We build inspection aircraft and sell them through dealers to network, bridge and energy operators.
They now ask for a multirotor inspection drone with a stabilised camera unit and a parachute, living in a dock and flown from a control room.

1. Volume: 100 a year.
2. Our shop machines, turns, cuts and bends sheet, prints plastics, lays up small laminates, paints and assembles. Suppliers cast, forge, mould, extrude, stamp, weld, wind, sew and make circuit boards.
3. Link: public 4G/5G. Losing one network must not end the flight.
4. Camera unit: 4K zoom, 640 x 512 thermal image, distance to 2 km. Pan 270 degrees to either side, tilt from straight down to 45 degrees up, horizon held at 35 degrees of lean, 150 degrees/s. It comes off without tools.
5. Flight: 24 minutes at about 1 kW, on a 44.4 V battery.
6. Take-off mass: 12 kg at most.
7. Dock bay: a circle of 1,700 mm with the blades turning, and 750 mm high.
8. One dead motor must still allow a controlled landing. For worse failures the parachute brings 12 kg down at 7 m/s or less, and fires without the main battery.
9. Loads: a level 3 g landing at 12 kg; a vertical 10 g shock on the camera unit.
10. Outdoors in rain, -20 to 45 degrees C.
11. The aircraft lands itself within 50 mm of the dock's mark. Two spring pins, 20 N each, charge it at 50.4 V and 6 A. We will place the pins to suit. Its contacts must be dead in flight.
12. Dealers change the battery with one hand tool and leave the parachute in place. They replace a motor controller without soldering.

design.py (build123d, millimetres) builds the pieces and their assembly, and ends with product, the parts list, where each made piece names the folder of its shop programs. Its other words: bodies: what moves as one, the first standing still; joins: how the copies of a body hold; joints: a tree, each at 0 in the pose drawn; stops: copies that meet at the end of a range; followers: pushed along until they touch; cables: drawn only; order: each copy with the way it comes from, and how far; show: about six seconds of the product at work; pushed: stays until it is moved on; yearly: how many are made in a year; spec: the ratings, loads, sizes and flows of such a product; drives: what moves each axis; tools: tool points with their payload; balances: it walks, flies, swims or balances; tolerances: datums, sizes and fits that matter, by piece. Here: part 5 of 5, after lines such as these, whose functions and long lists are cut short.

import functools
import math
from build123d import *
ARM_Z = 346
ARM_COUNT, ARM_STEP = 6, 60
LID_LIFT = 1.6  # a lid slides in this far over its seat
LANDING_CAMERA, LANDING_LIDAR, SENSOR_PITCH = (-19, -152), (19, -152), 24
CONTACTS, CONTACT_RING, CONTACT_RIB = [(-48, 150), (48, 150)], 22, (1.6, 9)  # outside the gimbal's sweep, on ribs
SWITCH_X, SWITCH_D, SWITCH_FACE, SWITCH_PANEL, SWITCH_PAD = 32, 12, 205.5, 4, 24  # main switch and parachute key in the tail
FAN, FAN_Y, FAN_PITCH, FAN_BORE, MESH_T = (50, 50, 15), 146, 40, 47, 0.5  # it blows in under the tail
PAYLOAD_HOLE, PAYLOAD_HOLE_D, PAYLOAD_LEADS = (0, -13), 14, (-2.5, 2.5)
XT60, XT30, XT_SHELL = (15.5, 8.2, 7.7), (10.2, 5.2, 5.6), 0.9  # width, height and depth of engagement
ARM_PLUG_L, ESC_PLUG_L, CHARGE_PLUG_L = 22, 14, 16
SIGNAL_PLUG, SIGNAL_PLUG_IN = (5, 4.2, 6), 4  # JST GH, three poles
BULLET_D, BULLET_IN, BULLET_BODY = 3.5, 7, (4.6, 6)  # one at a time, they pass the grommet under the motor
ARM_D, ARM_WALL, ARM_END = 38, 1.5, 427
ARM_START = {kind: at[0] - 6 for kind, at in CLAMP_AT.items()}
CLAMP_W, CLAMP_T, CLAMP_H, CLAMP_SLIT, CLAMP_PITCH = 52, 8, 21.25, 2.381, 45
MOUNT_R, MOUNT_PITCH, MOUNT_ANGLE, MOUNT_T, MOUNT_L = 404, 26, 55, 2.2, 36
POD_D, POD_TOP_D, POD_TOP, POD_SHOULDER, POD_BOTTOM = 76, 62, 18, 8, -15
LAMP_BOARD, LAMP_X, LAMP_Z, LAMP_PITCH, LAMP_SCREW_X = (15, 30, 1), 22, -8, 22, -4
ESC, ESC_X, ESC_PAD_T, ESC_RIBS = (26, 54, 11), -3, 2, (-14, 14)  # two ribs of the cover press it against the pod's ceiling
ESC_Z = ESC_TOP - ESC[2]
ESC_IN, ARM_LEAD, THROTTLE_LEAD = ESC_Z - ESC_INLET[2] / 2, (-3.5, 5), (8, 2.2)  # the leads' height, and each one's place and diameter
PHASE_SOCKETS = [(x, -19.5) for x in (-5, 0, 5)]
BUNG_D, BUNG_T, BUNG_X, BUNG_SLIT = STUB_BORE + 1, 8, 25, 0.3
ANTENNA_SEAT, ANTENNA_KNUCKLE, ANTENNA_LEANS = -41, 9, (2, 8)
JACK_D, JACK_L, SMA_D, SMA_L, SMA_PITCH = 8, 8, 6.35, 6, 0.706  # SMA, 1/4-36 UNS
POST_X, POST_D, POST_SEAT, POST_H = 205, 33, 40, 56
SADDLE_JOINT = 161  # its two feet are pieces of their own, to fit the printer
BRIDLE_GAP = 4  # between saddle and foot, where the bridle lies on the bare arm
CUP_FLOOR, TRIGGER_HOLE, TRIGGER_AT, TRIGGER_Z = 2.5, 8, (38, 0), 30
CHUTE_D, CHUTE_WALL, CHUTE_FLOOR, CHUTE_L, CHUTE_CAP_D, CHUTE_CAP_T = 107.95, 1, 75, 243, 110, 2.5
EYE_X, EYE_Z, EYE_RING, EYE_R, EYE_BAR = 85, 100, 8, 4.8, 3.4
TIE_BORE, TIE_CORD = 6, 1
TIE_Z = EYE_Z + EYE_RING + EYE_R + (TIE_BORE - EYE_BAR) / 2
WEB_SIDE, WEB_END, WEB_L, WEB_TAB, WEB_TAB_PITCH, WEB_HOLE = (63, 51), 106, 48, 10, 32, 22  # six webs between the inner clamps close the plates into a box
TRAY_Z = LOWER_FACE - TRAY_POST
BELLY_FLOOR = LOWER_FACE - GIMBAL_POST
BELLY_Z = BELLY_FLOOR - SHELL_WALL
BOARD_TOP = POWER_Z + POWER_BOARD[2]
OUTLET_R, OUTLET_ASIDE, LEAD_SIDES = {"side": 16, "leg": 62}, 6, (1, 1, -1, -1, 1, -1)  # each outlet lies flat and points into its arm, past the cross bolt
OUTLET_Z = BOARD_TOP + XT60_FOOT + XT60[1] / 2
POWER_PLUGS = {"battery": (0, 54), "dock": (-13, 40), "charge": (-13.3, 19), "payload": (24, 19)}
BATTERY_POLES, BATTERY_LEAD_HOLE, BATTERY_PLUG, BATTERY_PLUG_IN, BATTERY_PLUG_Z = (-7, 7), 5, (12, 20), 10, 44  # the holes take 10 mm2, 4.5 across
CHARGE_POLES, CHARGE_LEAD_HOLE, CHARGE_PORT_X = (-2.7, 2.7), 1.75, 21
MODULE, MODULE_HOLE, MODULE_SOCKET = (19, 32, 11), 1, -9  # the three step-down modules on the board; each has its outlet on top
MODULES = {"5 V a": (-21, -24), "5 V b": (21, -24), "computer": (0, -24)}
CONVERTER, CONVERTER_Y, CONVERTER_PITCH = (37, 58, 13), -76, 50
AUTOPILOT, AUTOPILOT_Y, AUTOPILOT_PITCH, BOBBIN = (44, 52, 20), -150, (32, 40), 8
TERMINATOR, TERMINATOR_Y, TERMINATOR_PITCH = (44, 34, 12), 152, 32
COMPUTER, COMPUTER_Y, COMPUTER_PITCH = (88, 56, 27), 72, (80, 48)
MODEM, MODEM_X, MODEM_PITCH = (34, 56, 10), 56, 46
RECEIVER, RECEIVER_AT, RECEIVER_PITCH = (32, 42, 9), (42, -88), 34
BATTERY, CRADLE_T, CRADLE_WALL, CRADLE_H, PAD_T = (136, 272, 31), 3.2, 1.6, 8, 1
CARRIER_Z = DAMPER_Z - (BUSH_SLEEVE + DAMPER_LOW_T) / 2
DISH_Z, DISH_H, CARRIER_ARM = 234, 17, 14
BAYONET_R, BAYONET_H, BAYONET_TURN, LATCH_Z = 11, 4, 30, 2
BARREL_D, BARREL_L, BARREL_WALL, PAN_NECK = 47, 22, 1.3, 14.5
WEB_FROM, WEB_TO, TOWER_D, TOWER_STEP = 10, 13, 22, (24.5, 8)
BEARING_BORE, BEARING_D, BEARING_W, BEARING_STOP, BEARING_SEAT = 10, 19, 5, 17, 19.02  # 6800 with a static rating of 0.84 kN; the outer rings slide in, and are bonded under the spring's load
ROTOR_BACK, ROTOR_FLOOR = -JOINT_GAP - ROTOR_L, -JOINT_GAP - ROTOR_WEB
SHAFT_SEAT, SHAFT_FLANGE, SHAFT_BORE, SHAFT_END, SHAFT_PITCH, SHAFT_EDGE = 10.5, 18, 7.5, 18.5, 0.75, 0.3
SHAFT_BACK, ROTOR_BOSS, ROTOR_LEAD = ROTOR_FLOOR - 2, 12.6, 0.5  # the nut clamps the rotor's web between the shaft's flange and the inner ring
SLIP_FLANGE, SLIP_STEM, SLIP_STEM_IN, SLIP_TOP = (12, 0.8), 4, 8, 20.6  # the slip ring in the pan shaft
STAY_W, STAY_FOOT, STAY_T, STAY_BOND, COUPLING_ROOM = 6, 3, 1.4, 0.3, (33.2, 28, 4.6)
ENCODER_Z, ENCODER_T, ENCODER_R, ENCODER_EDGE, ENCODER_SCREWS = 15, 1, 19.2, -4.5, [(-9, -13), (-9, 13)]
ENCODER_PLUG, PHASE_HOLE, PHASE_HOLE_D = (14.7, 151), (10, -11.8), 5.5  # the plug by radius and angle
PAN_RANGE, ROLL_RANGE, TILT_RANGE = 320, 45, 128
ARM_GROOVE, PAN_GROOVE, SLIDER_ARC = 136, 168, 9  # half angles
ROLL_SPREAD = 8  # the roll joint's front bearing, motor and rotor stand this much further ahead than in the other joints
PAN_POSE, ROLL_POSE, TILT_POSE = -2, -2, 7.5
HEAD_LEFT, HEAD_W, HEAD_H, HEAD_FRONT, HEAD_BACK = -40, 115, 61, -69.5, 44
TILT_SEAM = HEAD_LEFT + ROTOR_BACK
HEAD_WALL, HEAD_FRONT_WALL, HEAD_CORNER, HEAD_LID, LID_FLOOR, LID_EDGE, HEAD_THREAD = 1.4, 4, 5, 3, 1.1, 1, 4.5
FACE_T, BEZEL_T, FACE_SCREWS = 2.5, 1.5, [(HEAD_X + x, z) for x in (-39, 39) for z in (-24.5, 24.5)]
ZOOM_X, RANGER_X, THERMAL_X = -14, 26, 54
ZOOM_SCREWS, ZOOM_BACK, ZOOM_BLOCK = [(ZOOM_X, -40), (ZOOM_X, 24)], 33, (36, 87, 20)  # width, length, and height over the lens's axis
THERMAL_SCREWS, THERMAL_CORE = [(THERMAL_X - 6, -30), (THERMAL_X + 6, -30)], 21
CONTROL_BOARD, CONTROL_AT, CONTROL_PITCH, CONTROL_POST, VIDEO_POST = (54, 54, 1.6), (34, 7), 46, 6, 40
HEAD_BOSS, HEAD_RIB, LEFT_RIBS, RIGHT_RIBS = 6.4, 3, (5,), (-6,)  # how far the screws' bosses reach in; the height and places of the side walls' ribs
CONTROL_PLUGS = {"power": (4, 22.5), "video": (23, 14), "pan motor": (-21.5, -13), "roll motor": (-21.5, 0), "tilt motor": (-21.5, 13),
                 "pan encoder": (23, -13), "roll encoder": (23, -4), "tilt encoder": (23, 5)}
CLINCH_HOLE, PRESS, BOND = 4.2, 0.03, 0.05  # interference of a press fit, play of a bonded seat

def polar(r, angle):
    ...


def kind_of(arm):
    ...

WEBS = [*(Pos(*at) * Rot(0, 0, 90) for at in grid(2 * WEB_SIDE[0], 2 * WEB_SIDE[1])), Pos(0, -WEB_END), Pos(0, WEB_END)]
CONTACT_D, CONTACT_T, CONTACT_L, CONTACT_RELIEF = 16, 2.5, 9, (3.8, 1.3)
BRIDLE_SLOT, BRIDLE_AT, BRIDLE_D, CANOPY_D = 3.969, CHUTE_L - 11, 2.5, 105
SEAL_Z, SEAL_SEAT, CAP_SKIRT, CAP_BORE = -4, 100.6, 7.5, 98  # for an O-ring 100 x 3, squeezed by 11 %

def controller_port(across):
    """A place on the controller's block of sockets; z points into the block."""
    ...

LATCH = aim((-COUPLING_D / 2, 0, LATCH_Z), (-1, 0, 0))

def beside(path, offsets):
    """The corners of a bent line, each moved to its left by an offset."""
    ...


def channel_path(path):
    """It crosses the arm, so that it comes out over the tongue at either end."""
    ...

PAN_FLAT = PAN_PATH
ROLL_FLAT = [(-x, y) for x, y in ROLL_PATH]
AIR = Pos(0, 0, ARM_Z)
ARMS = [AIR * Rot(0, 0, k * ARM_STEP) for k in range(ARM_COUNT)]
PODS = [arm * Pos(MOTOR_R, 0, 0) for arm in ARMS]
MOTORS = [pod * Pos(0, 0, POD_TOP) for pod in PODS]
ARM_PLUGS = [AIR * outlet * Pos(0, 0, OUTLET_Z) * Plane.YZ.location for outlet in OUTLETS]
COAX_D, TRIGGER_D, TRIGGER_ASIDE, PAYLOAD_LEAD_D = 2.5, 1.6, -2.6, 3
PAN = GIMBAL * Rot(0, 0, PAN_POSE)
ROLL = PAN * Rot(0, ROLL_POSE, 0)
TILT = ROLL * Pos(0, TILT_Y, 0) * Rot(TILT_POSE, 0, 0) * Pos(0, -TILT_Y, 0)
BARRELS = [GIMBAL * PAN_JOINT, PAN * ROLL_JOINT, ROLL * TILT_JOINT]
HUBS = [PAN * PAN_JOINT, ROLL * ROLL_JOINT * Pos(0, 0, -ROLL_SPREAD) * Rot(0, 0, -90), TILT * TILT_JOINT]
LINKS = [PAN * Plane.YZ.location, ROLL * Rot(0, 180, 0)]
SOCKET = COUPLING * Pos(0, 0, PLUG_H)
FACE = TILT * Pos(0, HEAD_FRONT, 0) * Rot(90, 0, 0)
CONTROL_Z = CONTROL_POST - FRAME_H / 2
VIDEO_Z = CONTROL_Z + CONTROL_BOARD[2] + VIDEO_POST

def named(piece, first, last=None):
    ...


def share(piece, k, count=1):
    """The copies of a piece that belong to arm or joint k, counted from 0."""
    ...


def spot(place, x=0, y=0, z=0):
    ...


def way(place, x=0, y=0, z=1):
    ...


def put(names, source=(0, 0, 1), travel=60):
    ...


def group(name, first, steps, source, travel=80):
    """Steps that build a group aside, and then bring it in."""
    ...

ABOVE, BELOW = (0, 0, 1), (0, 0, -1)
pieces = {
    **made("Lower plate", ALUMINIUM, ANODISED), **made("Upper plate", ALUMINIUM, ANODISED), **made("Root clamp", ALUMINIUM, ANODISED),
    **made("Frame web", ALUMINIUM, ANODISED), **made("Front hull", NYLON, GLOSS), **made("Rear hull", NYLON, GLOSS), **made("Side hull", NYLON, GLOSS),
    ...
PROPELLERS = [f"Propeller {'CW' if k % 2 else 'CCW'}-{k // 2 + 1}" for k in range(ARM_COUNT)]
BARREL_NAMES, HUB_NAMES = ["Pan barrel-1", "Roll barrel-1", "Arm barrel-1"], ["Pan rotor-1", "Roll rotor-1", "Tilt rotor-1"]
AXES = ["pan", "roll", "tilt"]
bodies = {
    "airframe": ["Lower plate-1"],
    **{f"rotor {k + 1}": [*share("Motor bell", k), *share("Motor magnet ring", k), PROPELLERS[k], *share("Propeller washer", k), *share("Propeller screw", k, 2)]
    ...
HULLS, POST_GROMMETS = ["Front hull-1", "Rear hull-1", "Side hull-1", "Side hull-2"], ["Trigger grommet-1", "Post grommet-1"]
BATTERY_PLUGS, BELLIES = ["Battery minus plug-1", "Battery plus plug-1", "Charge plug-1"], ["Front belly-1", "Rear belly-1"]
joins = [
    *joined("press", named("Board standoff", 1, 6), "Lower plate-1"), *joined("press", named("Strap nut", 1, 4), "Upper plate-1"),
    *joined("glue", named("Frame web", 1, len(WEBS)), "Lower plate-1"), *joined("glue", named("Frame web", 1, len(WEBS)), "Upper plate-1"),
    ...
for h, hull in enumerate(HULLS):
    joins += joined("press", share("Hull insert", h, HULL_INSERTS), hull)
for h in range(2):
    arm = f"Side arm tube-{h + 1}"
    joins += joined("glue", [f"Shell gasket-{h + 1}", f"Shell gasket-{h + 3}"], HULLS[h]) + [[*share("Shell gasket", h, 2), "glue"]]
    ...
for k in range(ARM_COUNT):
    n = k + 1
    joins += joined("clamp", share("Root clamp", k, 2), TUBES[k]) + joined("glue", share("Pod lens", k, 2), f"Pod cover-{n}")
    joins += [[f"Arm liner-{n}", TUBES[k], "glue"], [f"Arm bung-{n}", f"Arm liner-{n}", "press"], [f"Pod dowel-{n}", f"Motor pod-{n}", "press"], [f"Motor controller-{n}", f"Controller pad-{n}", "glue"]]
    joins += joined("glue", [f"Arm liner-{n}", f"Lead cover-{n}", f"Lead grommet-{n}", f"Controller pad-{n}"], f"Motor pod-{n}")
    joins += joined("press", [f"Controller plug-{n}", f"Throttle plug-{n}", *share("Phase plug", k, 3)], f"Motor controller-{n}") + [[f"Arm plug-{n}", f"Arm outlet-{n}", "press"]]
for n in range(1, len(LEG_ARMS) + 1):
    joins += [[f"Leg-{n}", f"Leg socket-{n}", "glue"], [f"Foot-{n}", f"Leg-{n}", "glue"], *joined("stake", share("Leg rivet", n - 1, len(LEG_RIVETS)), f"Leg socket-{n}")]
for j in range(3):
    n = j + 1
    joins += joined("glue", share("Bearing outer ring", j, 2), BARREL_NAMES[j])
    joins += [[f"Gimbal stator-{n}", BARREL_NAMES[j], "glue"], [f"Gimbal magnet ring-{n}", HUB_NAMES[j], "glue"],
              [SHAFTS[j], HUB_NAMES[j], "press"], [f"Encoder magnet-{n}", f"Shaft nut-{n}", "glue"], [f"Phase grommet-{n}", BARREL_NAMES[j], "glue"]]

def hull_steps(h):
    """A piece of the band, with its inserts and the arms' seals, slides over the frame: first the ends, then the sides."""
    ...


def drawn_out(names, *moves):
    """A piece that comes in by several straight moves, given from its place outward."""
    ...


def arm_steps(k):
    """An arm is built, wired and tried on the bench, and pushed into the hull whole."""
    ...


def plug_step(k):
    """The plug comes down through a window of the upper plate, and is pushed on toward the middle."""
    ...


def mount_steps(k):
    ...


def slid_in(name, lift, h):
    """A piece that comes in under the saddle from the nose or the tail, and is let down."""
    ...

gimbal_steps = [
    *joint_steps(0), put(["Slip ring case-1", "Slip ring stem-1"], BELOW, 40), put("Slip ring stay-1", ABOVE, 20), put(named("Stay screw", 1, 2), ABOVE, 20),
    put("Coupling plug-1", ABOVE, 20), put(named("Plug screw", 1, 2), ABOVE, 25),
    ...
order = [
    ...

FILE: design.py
    put(named("Frame web", 1, len(WEBS)), ABOVE, 30), put(named("Web grommet", 1, 2), (0, 1, 0), 8), put(named("Root clamp", 1, 12), ABOVE, 30),
    *group("upper plate", "Upper plate-1", [put(named("Strap nut", 1, 4), BELOW, 10)], ABOVE, 20),
    put(named("Clamp bolt", 1, 24), ABOVE, 70), put(named("Clamp nut", 1, 24), BELOW, 60),  # the nuts are drawn up once the arms are in
    *(step for h in range(len(HULLS)) for step in hull_steps(h)), put(named("Hull screw", 1, 6), ABOVE, 70),
    *(step for k in range(ARM_COUNT) for step in arm_steps(k)), put(named("Clamp bolt", 25, 30), ABOVE, 70), put(named("Clamp nut", 25, 30), BELOW, 60),
    *(plug_step(k) for k in range(ARM_COUNT)),
    *(step for k in range(ARM_COUNT) for step in mount_steps(k)),
    *group("tray", "Electronics tray-1", [put(["Computer-1", *named("Modem", 1, 2), *named("Satellite receiver", 1, 2), "Payload converter-1"], ABOVE, 20),
                                          put(named("Tray screw", 1, 14), BELOW, 15)], BELOW, 70),
    put(named("Tray screw", 15, 20), BELOW, 30), put("Shell gasket-3", BELOW, 60), put("Shell gasket-4", BELOW, 60),
    put("Battery cradle-1", ABOVE, 30), put("Battery pad-1", ABOVE, 30), *(put(name, ABOVE, 50) for name in named("Shell gasket", 1, 2)),
    *group("parachute", "Parachute saddle-1", [
        put(named("Bridle eye", 1, 2), ABOVE, 30), put(named("Eye nut", 1, 2), BELOW, 90),
        *group("parachute case", "Parachute ejector-1", [put("Parachute tube-1", ABOVE, 50), put("Parachute canopy-1", ABOVE, 220),
                                                         put("Slot patch-1", (1, 0, 0), 10), put("Slot patch-2", (-1, 0, 0), 10), put(named("Slot filler", 1, 2), ABOVE, 20),
                                                         *group("cap", "Parachute cap-1", [put("Cap seal-1", BELOW, 10)], ABOVE, 20)], ABOVE, 50),
        put(named("Ejector screw", 1, 4), BELOW, 90)], ABOVE, 90),
    *(step for h in range(2) for step in group(f"saddle cap {h + 1}", f"Saddle cap-{h + 1}", [put(share("Saddle insert", h, 2), BELOW, 25)], BELOW, 30)),
    put(named("Saddle screw", 1, 4), ABOVE, 50), {"put": named("Bridle tie", 1, 2), "in_place": "tied"},
    *group("front belly", "Front belly-1", [put(["Landing camera-1", "Landing rangefinder-1", "Outlet mesh-1", "Payload grommet-1"], ABOVE, 50),
                                            put([*named("Sensor screw", 1, 4), "Breather-1"], BELOW, 15), put("Belly gasket-1", (0, 1, 0), 10)], BELOW, 60),
    *group("rear belly", "Rear belly-1", [put([*named("Charge contact", 1, 2), "Breather-2"], BELOW, 20), put([*named("Contact nut", 1, 2), "Fan mesh-1"], ABOVE, 50), put("Hull fan-1", ABOVE, 50),
                                          put(named("Fan screw", 1, 4), BELOW, 30), put(named("Fan nut", 1, 4), ABOVE, 30)], BELOW, 60),
    put(named("Belly screw", 1, 10), BELOW, 50),
    put("Damper drum-1", BELOW, 20), *group("damper plate", "Damper plate-1", [put([*named("Bush nut", 1, 4), "Earth screw-1"], ABOVE, 10)], BELOW, 20),
    put(named("Drum screw", 1, 4), BELOW, 40),
    *group("damper", "Coupling socket-1", [put("Damper dish-1", ABOVE, 20), put("Damper carrier-1", ABOVE, 20), put(named("Socket screw", 1, 4), ABOVE, 25),
                                           put(named("Gel bush", 1, 4), ABOVE, 15), put(named("Gel bush", 5, 8), BELOW, 15), put(named("Bush sleeve", 1, 4), BELOW, 30)], BELOW, 30),
    put(named("Bush screw", 1, 4), BELOW, 40),
    {"group": "gimbal", "steps": [{"put": [BARREL_NAMES[0]]}, *gimbal_steps]},
    {**put("@gimbal", BELOW, 30), "turn": {"at": spot(SOCKET), "axis": list(ABOVE), "angle": -BAYONET_TURN}}, put("Coupling latch-1", way(SOCKET * LATCH), 20),
    # The battery goes in with both switches off. It is changed in the same way, the blades turned aside: the saddle stays on.
    slid_in("Battery-1", 5.5, 0), put(BATTERY_PLUGS, (0, 1, 0), 15),
    *(step for h in range(2) for step in ({"group": f"strap {h + 1}", "steps": [{"put": share("Battery strap", h)}, put(share("Strap pad", h), BELOW, 40)]},
                                          slid_in(f"@strap {h + 1}", 5.2, h))),
    put(named("Strap screw", 1, 4), ABOVE, 50),
    # The rear lid goes in first. The front lid is pushed against the foam, and let down behind the lip.
    {"group": "rear lid", "steps": [{"put": ["Lid-2"]}, put("Seam gasket-1", (0, -1, 0), 10), drawn_out("Seam hook-1", (0, 0, -LID_LIFT), (0, -15, 0))]},
    slid_in("@rear lid", LID_LIFT, 1), slid_in("Lid-1", LID_LIFT, 0),
    put(named("Lid screw", 1, 8), ABOVE, 50),
    put(PROPELLERS, ABOVE, 20), put(named("Propeller washer", 1, 6), ABOVE, 15), put(named("Propeller screw", 1, 12), ABOVE, 20),
]

# ---- Cables
# Rails:
#   44.4 V: battery with its 150 A fuse, 25 A in hover, 120 A peak -> two AS150 plugs of opposite gender, 10 mm2 silicone leads -> power board -> six XT60
#     -> arm leads -> XT60 -> motor controllers, 20 A each -> three bullet plugs to each motor.
#     The main switch in the tail opens the battery's own power switch, the only source of this rail. That cuts all drives, on the dock too.
#   50.4 V, 6 A: dock -> charge contacts -> an island of the power board, with a 10 A fuse and diodes that keep the contacts dead in flight -> XT30 -> the battery's charge port,
#     ahead of its power switch. The pack charges with the drives off.
#   The four converters below take 18 to 75 V, so they hold while a cold or empty pack sags.
#   5 V a and 5 V b, 2 A each: a fuse and a converter each on the power board -> flight controller, which feeds receivers, landing sensors and termination unit.
#   12 V, 3 A: a third fuse and converter on the power board -> computer, which feeds the hull's fan, and the modems on its USB.
#   24 V, 5 A: power board, through a 5 A fuse -> payload converter -> coupling -> slip ring -> gimbal control board with its 4 A fuse -> three motors, 1 A peak each, and video board with the cameras, 0.5 A.
#   5 V, 40 mA: each motor controller -> its lamp board.
# Signals: flight controller -> termination unit -> throttle of each motor controller. The unit cuts these six lines, then fires the ejector.
#   The key switch in the tail opens the ejector's firing circuit. The trigger lead parts at a plug in the saddle's foot.
#   Battery -> CAN -> flight controller: voltage, current, charge and temperature.
#   Video board -> shielded 100 Mbit/s Ethernet -> slip ring -> coupling -> computer -> modems. The gimbal's commands come back the same way, and on by a serial line to the control board.
# Gimbal: one three-phase bridge on the control board for each motor, and a four-core lead to each encoder board. At power-up the pan axis finds its turn against the stop.
#   All that crosses the pan axis goes through the slip ring: 24 V on 3 + 3 rings, Ethernet with its shield on 5, the pan motor on 3 and its encoder on 4.

def lead(d, finish, points, body="airframe", bend=3.2):
    """A cable along straight runs with round bends. A point is [x, y, z], or (body, [x, y, z])."""
    stops = [(p[0], Vector(*p[1])) if isinstance(p[0], str) else (body, Vector(*p)) for p in points]
    runs = [b - a for (_, a), (_, b) in zip(stops, stops[1:])]
    needs = [0, *(bend * d * math.tan(math.radians(a.get_angle(b)) / 2) + 0.05 for a, b in zip(runs, runs[1:])), 0]
    fits = [min(1, 0.97 * run.length / (a + b)) for run, a, b in zip(runs, needs, needs[1:])] if len(runs) > 1 else []
    through = [(*stops[0], runs[0])]
    for k in range(1, len(runs)):
        (owner, corner), back = stops[k], needs[k] * min(fits[k - 1], fits[k])
        through += [(owner, corner - runs[k - 1].normalized() * back, runs[k - 1]), (owner, corner + runs[k].normalized() * back, runs[k])]
    through.append((*stops[-1], runs[-1]))
    return {"d": d, "finish": finish, "through": [[owner, [round(v, 2) for v in at], [round(v, 4) for v in run.normalized()]] for owner, at, run in through]}


def within(place, *points):
    return [spot(place, *p) for p in points]


def spliced(first, second):
    return {**first, "through": first["through"] + second["through"]}


def through_web(end, x, z):
    """The straight run through the hole of the front (-1) or the rear (1) web, from outside in."""
    return [(x, end * (WEB_END + 5), z), (x, end * (WEB_END - 8), z)]


BLACK, RED, WHITE, BLUE = "black rubber", "red plastic", "white plastic", "blue plastic"
PAIR = ((-1, BLACK), (1, RED))
UNIT_Z, LAMP_LEAD_Z = TRAY_Z + 5, ESC_Z + 4
PILOT_BACK, TERMINATOR_FRONT, TERMINATOR_TOP = AUTOPILOT_Y + AUTOPILOT[1] / 2, TERMINATOR_Y - TERMINATOR[1] / 2, TERMINATOR[2] - CLAMP_H
BATTERY_END, COMPUTER_FRONT, SWITCH_BACK = BATTERY[1] / 2, COMPUTER_Y - COMPUTER[1] / 2, SWITCH_FACE - 26
# The bridle's loop is hitched round the bare arm, between saddle and foot. A thread ties it to the eye and breaks at 20 N, so the opening shock goes into the arm alone.
LOOP_X, TIED_Z = SADDLE_JOINT + BRIDLE_GAP / 2, TIE_Z + (TIE_BORE - BRIDLE_D) / 2
BRIDLE_LOOP = [(EYE_X + 2, 0, TIED_Z), (EYE_X + 10, 0, TIED_Z), (103, 33, 93), (120, 38, 62), (142, 33, 34), (LOOP_X, 30, 20), (LOOP_X, 22, -8), (LOOP_X, 9, -20.6)]
plug = lambda name, dx=0: (POWER_PLUGS[name][0] + dx, POWER_PLUGS[name][1])
from_module = lambda name: [(MODULES[name][0], MODULES[name][1] + MODULE_SOCKET, z) for z in (BOARD_TOP + MODULE[2], 8)]
to_coupling = lambda x: [(x, PAYLOAD_HOLE[1], UNIT_Z), (x, PAYLOAD_HOLE[1], BELLY_Z - 6), (x, 4, CARRIER_Z - ARM_Z + 9), (x, 4, DISH_Z - ARM_Z)]
cables = [
    *(lead(6.5, finish, within(AIR, (x, BATTERY_END + BATTERY_PLUG[1], BATTERY_PLUG_Z), (x, 178, BATTERY_PLUG_Z), (x / 2, 178, 3), (x / 2, WEB_END - 8, 3),
                               (*plug("battery", x), 11), (*plug("battery", x), BOARD_TOP)), bend=3.02) for x, finish in zip(BATTERY_POLES, (BLACK, RED))),
    *(lead(2.5, finish, within(AIR, (x, y, BELLY_Z + CONTACT_L), (x, y, -42), (dx - 13, 124, -30), (dx - 13, 76, -28), (dx - 13, 76, 15), (*plug("dock", dx), 15),
                               (*plug("dock", dx), BOARD_TOP))) for (x, y), dx, finish in zip(CONTACTS, (-2.5, 2.5), (RED, BLACK))),
    *(lead(2.5, finish, within(AIR, (*plug("charge", dx), BOARD_TOP), (*plug("charge", dx), 18.5), (dx / 2, 50, 18.5), (dx / 2, 76, 18.5), (dx / 2, 96, 8.2), (dx / 2, 122, 8.2),
                               (CHARGE_PORT_X + dx, 150, 8.2), (CHARGE_PORT_X + dx, 166, 8.2), (CHARGE_PORT_X + dx, 166, BATTERY_PLUG_Z),
                               (CHARGE_PORT_X + dx, BATTERY_END + CHARGE_PLUG_L - XT30[2], BATTERY_PLUG_Z))) for dx, finish in zip(CHARGE_POLES, (RED, BLACK))),
    *(lead(2.5, RED, within(AIR, *from_module(rail), *through_web(-1, x, 1)[::-1], (x, PILOT_BACK, 1))) for rail, x in (("5 V a", -7), ("5 V b", 7))),
    lead(3, RED, within(AIR, *from_module("computer"), (-24, 0, 4), (-48, 34, 6), (-48, 46, -26), (-35, 24, -37), (-35, 24, UNIT_Z), (-35, COMPUTER_FRONT, UNIT_Z))),
    lead(3, RED, within(AIR, (*plug("payload"), BOARD_TOP), (*plug("payload"), 6), (48, 34, 6), (48, 46, -32), (10, 0, -32), (10, CONVERTER_Y + 18, -32),
                        (10, CONVERTER_Y + 18, TRAY_Z + CONVERTER[2]))),
    lead(PAYLOAD_LEAD_D, RED, within(AIR, (PAYLOAD_LEADS[0], CONVERTER_Y + CONVERTER[1] / 2, UNIT_Z), *to_coupling(PAYLOAD_LEADS[0]))),
    lead(PAYLOAD_LEAD_D, BLUE, within(AIR, (PAYLOAD_LEADS[1], COMPUTER_FRONT, UNIT_Z), *to_coupling(PAYLOAD_LEADS[1]))),
    lead(2.5, WHITE, within(AIR, (0, PILOT_BACK, -6), (0, -82, -6), (0, -82, -38), (12, 14, -38), (12, 28, UNIT_Z), (12, COMPUTER_FRONT, UNIT_Z))),
    lead(2.5, WHITE, within(AIR, (2, PILOT_BACK, 5), *through_web(-1, 2, 5), (14, -70, 17), (14, 70, 17), *reversed(through_web(1, 7.5, -2)), (9, 122, -13), (9, TERMINATOR_FRONT, -13))),
    lead(2.5, BLUE, within(AIR, (-2, PILOT_BACK, 5), *through_web(-1, -2, 5), (-14, -70, 17), (-24, 20, 17), (-24, 80, 12), *reversed(through_web(1, -7.5, -2)), (-18, 130, 2), (-22, 164, 2), (-22, 164, 38),
                           (-22, BATTERY_END, 38))),
    *(lead(1.2, finish, within(AIR, (SWITCH_X + s, SWITCH_BACK, 0), (SWITCH_X + s, 165, 0), (SWITCH_X + s, 165, 38), (SWITCH_X + s, BATTERY_END, 38))) for s, finish in PAIR),
    *(lead(1.2, finish, within(AIR, (-SWITCH_X, SWITCH_BACK, s), (-SWITCH_X, 170, s), (s - 16, 160, s), (s - 16, 160, TERMINATOR_TOP))) for s, finish in PAIR),
    *(lead(1.2, finish, within(AIR, (s + 12, FAN_Y - FAN[1] / 2 + 2, BELLY_FLOOR + MESH_T + FAN[2]), (s + 12, FAN_Y - FAN[1] / 2 + 2, UNIT_Z + 3),
                               (s + 12, COMPUTER_Y + COMPUTER[1] / 2, UNIT_Z + 3))) for s, finish in PAIR),
    lead(TRIGGER_D, RED, within(AIR, (0, TERMINATOR_FRONT, -11), (0, 122, -11), *through_web(1, 0, -2), (20, 76, 15), (24, 12, 15), (44, 4, 13), (70, 4, 12), (170, 2, 6),
                                (POST_X + TRIGGER_ASIDE, 0, 4), (POST_X + TRIGGER_ASIDE, 0, TRIGGER_Z - 1), (138, 0, TRIGGER_Z), (122, 0, 52), (92, 0, 68),
                                (*TRIGGER_AT, 68), (*TRIGGER_AT, CHUTE_FLOOR))),
    *(lead(1.6, finish, within(AIR, (x, y + 6 + s, BELLY_FLOOR + height), (x, y + 6 + s, -38), (x / 4, AUTOPILOT_Y + s, -32), (x / 4, AUTOPILOT_Y + s, BOBBIN - CLAMP_H)))
      for (x, y), height in ((LANDING_CAMERA, 18), (LANDING_LIDAR, 22)) for s, finish in PAIR),
]

for s in (1, -1):
    cables += [
        lead(2.5, WHITE, within(AIR, (s * 34, RECEIVER_AT[1], TRAY_Z + RECEIVER[2]), (s * 34, RECEIVER_AT[1], -34), (s * 5, RECEIVER_AT[1], -34), (s * 5, RECEIVER_AT[1], -5), (s * 5, PILOT_BACK, -5))),
        lead(3, BLACK, within(AIR, (s * COMPUTER[0] / 2, 62, UNIT_Z), (s * MODEM_X, 62, UNIT_Z), (s * MODEM_X, MODEM[1] / 2, UNIT_Z))),
        lead(COAX_D, BLACK, within(AIR, (s * 48, -MODEM[1] / 2, UNIT_Z), (s * 48, -46, UNIT_Z), (s * 48, -46, -4), (s * 40, -28, -4), (s * 42, -10, -4), (s * 70, -10, -4),
                                   (s * 380, -6, 0), (s * MOUNT_R, 0, 0), (s * MOUNT_R, 0, ANTENNA_SEAT + JACK_L))),
        lead(COAX_D, BLACK, within(AIR, (s * 46, RECEIVER_AT[1] + RECEIVER[1] / 2, UNIT_Z), (s * 46, -54, UNIT_Z), (s * 48, -54, 8), (s * 41, -28, 8), (s * 42, -10, 6), (s * 70, -10, 6),
                                   (s * 180, -4, 0), (s * POST_X, 0, 0), (s * POST_X, 0, POST_SEAT - JACK_L))),
        spliced(lead(BRIDLE_D, "black fabric", within(AIR, (s * (CAP_BORE / 2 - 1), 0, CHUTE_FLOOR + BRIDLE_AT), (s * 54, 0, CHUTE_FLOOR + BRIDLE_AT), (s * 63, 0, CHUTE_FLOOR + BRIDLE_AT),
                                                      (s * 66, 0, 272), (s * 75, 0, 205), (s * 74, 0, TIED_Z), (s * (EYE_X - 1), 0, TIED_Z)), bend=200),
                lead(BRIDLE_D, "black fabric", within(AIR, *[(s * x, y, z) for x, y, z in BRIDLE_LOOP], *[(s * x, -y, z) for x, y, z in BRIDLE_LOOP[::-1]]))),
    ]
for k, (arm, pod) in enumerate(zip(ARMS, PODS)):
    mouth, x, side = ARM_START[kind_of(k)], (3.3, 5.5, -5.5, -3.3, -1.1, 1.1)[k], LEAD_SIDES[k]
    lane = math.copysign(17, x) + x
    approach = [(lane, 88, -5), *[(lane, 60, 12)] * (k not in (1, 2))]
    over_mount = lambda across: [(MOUNT_R - 30, across, 6), (MOUNT_R + 10, across, 6), (ARM_END + BUNG_X - 10, across, ESC_IN)]
    cables += [
        lead(ARM_LEAD[1], BLACK, [spot(ARM_PLUGS[k], z=ARM_PLUG_L), *within(arm, (mouth + 20, OUTLET_ASIDE * side, OUTLET_Z), (POST_X + 30, OUTLET_ASIDE * side, -2), *over_mount(ARM_LEAD[0])),
                                  spot(pod * controller_port(ARM_LEAD[0]), z=-ESC_PLUG_L)]),
        lead(THROTTLE_LEAD[1], WHITE, [*within(AIR, (x, TERMINATOR_FRONT, -15), (x, 124, -15), *through_web(1, x, -6), *approach),
                                       *within(arm, (mouth - 16, 8 * side, 10), (POST_X + 30, 8 * side, 10), *over_mount(THROTTLE_LEAD[0])),
                                       spot(pod * controller_port(THROTTLE_LEAD[0]), z=SIGNAL_PLUG_IN - SIGNAL_PLUG[2])]),
        *(lead(1.2, finish, within(pod, (ESC_X + ESC[0] / 2, y, LAMP_LEAD_Z), (LAMP_X, y, LAMP_LEAD_Z), (LAMP_X, y, LAMP_Z + 1))) for y, finish in PAIR),
        *(lead(2, finish, within(pod, (*socket, ESC_Z - BULLET_BODY[1]), (*socket, -10), (x, -32.1, -10), (x, -32.1, POD_TOP + 3.6), (x, -24, POD_TOP + 4)))
          for socket, x, finish in zip(PHASE_SOCKETS, (-2.05, 0, 2.05), (BLACK, RED, BLUE))),
    ]

CONTROL_TOP, HEAD_GAP, HEAD_RISER, HEAD_BRIDGE, BEND = CONTROL_Z + CONTROL_BOARD[2], HEAD_LEFT + HEAD_WALL + HEAD_RIB + 1.4, 5.4, ZOOM_BLOCK[2] + 2.5, 3.02
PLUG_AT = {name: (CONTROL_AT[0] + x, CONTROL_AT[1] + y) for name, (x, y) in CONTROL_PLUGS.items()}


def head_run(name, y):
    """From a socket in the head, over the zoom camera at y, and down beside it."""
    if name == "Ethernet":
        start = [(HEAD_RISER + 12, y, VIDEO_Z), (HEAD_RISER + 12, y, VIDEO_Z - 9), (HEAD_RISER, y, VIDEO_Z - 9)]
    elif "motor" in name:
        start = [(*PLUG_AT[name], CONTROL_TOP + 0.9), (HEAD_RISER, PLUG_AT[name][1], CONTROL_TOP + 0.9)]
    else:
        start = [(*PLUG_AT[name], CONTROL_TOP), (*PLUG_AT[name], -6), (HEAD_RISER, y, -6)]
    return within(TILT, *start, (HEAD_RISER, y, HEAD_BRIDGE), (HEAD_GAP, y, HEAD_BRIDGE))


def to_terminal(name, turn):
    """In a barrel's coordinates: on from the height turn to its motor or its encoder."""
    r, angle = ENCODER_PLUG
    if "motor" in name:
        return [(*PHASE_HOLE, turn), (*PHASE_HOLE, WEB_FROM - 0.8 - ROLL_SPREAD * (name == "roll motor"))]
    return [(*polar(r, angle + 64), min(turn, BARREL_L)), (*polar(r + 2, angle + 32), ENCODER_Z + 2.6), (*polar(r, angle), ENCODER_Z + ENCODER_T + 1)]


def from_slip_ring(name, side):
    """From the slip ring's stem to the coupling, or to the pan motor or its encoder."""
    turn = BARREL_L + COUPLING_ROOM[2] - (0.9 if "motor" in name else 0.7)
    onward = [(*side, turn), *to_terminal(name, turn)] if "pan" in name else [(*side, BARREL_L + COUPLING_ROOM[2])]
    return within(BARRELS[0], (*side, SLIP_TOP), *onward)


def harness(name, joint, side, lane, y):
    """From the head, through the hollow shafts and the arms' channels, to that joint's motor or encoder; for joint 0, to the slip ring's case."""
    owners, flats, turn = ("airframe", "pan arm", "roll arm", "head"), (PAN_FLAT, ROLL_FLAT), BARREL_L - 0.9
    points = [("head", p) for p in [*head_run(name, y), spot(HUBS[2], *side, TILT_SEAM - HEAD_GAP)]]
    for j in (2, 1):
        points.append((owners[j], spot(BARRELS[j], *side, turn)))
        if j == joint:
            return points + [(owners[j], p) for p in within(BARRELS[j], *to_terminal(name, turn))]
        first, *middle, last = beside(channel_path(flats[j - 1]), (-0.4, -0.4, 0.4, 0.4))
        run = [(last[0] + 1.2, last[1] - 8), (last[0], last[1] + 2), *reversed(middle), (first[0] + 2, first[1]), (first[0] - 8, first[1] - 1.2)]
        points += [(owners[j], spot(LINKS[j - 1], x, y, lane)) for x, y in run] + [(owners[j], spot(HUBS[j - 1], *side, ROTOR_BACK + 0.9))]
    return points + [("pan arm", spot(HUBS[0], *side, SHAFT_BACK - SLIP_FLANGE[1]))]


# Name, joint, diameter, place in the shafts' bore, height in the channels, place over the zoom camera
HARNESS = [("power", 0, 1.6, 0, 5.55, 17, RED), ("Ethernet", 0, 1.6, 45, 3.95, -10, BLUE), ("pan motor", 0, 1.6, 225, 2.35, -6, BLACK), ("pan encoder", 0, 1.3, 315, 0.9, -3, WHITE),
           ("roll motor", 1, 1.6, 180, -0.55, 7, BLACK), ("roll encoder", 1, 1.3, 270, -2, 3, WHITE), ("tilt motor", 2, 1.6, 135, 0, 20, BLACK), ("tilt encoder", 2, 1.3, 90, 0, 14, WHITE)]
cables += [lead(d, finish, harness(name, joint, polar(2.15, angle), lane, y), bend=BEND) for name, joint, d, angle, lane, y, finish in HARNESS]
cables += [lead(d, finish, from_slip_ring(name, polar(1.15, angle)), bend=BEND) for (name, _, d, *_, finish), angle in zip(HARNESS, (45, 135, 315, 225))]
VIDEO_IN = CONTROL_AT[1] - CONTROL_BOARD[1] / 2 + 7
for s, finish in PAIR:
    x, y = PLUG_AT["video"]
    cables += [lead(1.5, finish, within(TILT, *points), "head") for points in (
        [(x, y + s, CONTROL_TOP), (x, y + s, VIDEO_Z)],
        [(ZOOM_X + ZOOM_BLOCK[0] / 2, 10 + s, 11), (CONTROL_AT[0] - 21, 10 + s, 11), (CONTROL_AT[0] - 21, 10 + s, VIDEO_Z)],
        [(RANGER_X + s, HEAD_FRONT + 48, 9), (RANGER_X + s, VIDEO_IN, 9), (RANGER_X + s, VIDEO_IN, VIDEO_Z)],
        [(THERMAL_X - 5 + s, THERMAL_SCREWS[0][1] + 8, 8), (THERMAL_X - 5 + s, VIDEO_IN, 8), (THERMAL_X - 5 + s, VIDEO_IN, VIDEO_Z)])]

joints = [{"name": f"rotor {k + 1}", "type": "hinge", "on": "airframe", "moves": f"rotor {k + 1}", "at": spot(MOTORS[k], z=13), "axis": [0, 0, -1 if k % 2 else 1]}
          for k in range(ARM_COUNT)]
# Level or looking down, the head clears the pan motor at any roll. Only while it looks up does the controller narrow the roll.
PAN_AXIS = {"type": "hinge", "on": "airframe", "axis": [0, 0, 1]}
joints += [
    {"name": "pan", "moves": "pan arm", "at": spot(BARRELS[0], z=6.5), **PAN_AXIS, "range": [-PAN_RANGE - PAN_POSE, PAN_RANGE - PAN_POSE]},
    {"name": "pan stop", "moves": "stop slider", "at": spot(BARRELS[0], z=WEB_FROM), **PAN_AXIS, "range": [SLIDER_ARC - PAN_GROOVE, PAN_GROOVE - SLIDER_ARC]},
    {"name": "roll", "type": "hinge", "on": "pan arm", "moves": "roll arm", "at": spot(BARRELS[1], z=6.5), "axis": way(PAN, 0, 1, 0), "range": [-ROLL_RANGE - ROLL_POSE, ROLL_RANGE - ROLL_POSE]},
    {"name": "tilt", "type": "hinge", "on": "roll arm", "moves": "head", "at": spot(BARRELS[2], z=6.5), "axis": way(ROLL, 1, 0, 0), "range": [-TILT_RANGE - TILT_POSE, TILT_RANGE - TILT_POSE]},
]
STOPS = {"pan": ["Stop slider-1", BARREL_NAMES[0]], "roll": [HUB_NAMES[1], BARREL_NAMES[1]], "tilt": [HUB_NAMES[2], BARREL_NAMES[2]]}
spun = lambda turns: {f"rotor {k + 1}": 360 * turns for k in range(ARM_COUNT)}

product = {
    "name": "Hexacopter inspection with parachute and three-axis camera gimbal",
    "yearly": 100,
    "pieces": pieces, "bodies": bodies, "joins": joins, "joints": joints, "order": order, "cables": cables,
    "stops": [{"joint": joint["name"], "at": end, "between": STOPS[joint["name"]]} for joint in joints if joint["name"] in STOPS for end in joint["range"]],
    "followers": [{"joint": "pan stop", "between": ["Stop slider-1", HUB_NAMES[0]], "pushed": True}],
    "drives": [*({"joint": f"rotor {k + 1}", "by": [f"Motor stator-{k + 1}", f"Motor magnet ring-{k + 1}"], "rated": 0.7, "peak": 1.2, "speed": 33000} for k in range(ARM_COUNT)),
               *({"joint": axis, "by": [f"Gimbal stator-{j + 1}", f"Gimbal magnet ring-{j + 1}"], "rated": 0.1, "peak": 0.2, "speed": 180} for j, axis in enumerate(AXES))],
    "tools": [{"on": "Head face-1", "at": spot(FACE, 8, -8, FACE_T + BEZEL_T), "payload_kg": 0}],
    "balances": True,
    "show": [{"move": {**spun(3), "tilt": 40}, "seconds": 1.2, "steady": True},
             {"move": {**spun(7), "pan": 170, "tilt": 82, "roll": 20}, "seconds": 1.6, "steady": True},
             {"move": {**spun(12), "pan": -170, "tilt": -40, "roll": -28}, "seconds": 2, "steady": True},
             {"move": {**spun(15), "pan": 0, "tilt": 0, "roll": 0}, "seconds": 1.2, "steady": True}],
    "tolerances": {**{name: {"general": "ISO 2768-mK", "datums": [[BEARING_BORE / 2, 0, 6], [SHAFT_FLANGE / 2 - 0.5, 0, ROTOR_FLOOR]],
                                    "features": [{"at": [(SHAFT_SEAT + PRESS) / 2, 0, -2], "size": "js6"}, {"at": [BEARING_BORE / 2, 0, 6], "size": "js6"}]} for name in ("Hollow shaft", "Roll shaft")},
                   **{name: {"general": "ISO 2768-mK", "datums": [[SHAFT_FLANGE / 2 + 2, 0, ROTOR_FLOOR], [SHAFT_SEAT / 2, 0, -2]],
                             "features": [{"at": [SHAFT_SEAT / 2, 0, -2], "size": "H7"}]} for name in ("Pan rotor", "Roll rotor", "Tilt rotor")},
                   **{name: {"general": "ISO 2768-mK", "datums": [[BEARING_STOP / 2 + 0.5, 0, WEB_TO - BEARING_W], [BEARING_SEAT / 2, 0, WEB_TO - 2]],
                             "features": [{"at": [BEARING_SEAT / 2, 0, z], "size": "JS7"} for z in (front, WEB_TO - 2)]}
                      for name, front in (("Pan barrel", 2), ("Roll barrel", 2 - ROLL_SPREAD), ("Arm barrel", 2))}},
    "spec": {"grams": 9000, "volts": 44.4, "watts": 1000, "run_hours": 0.4, "use": "outdoor", "celsius": [-20, 45]},
}
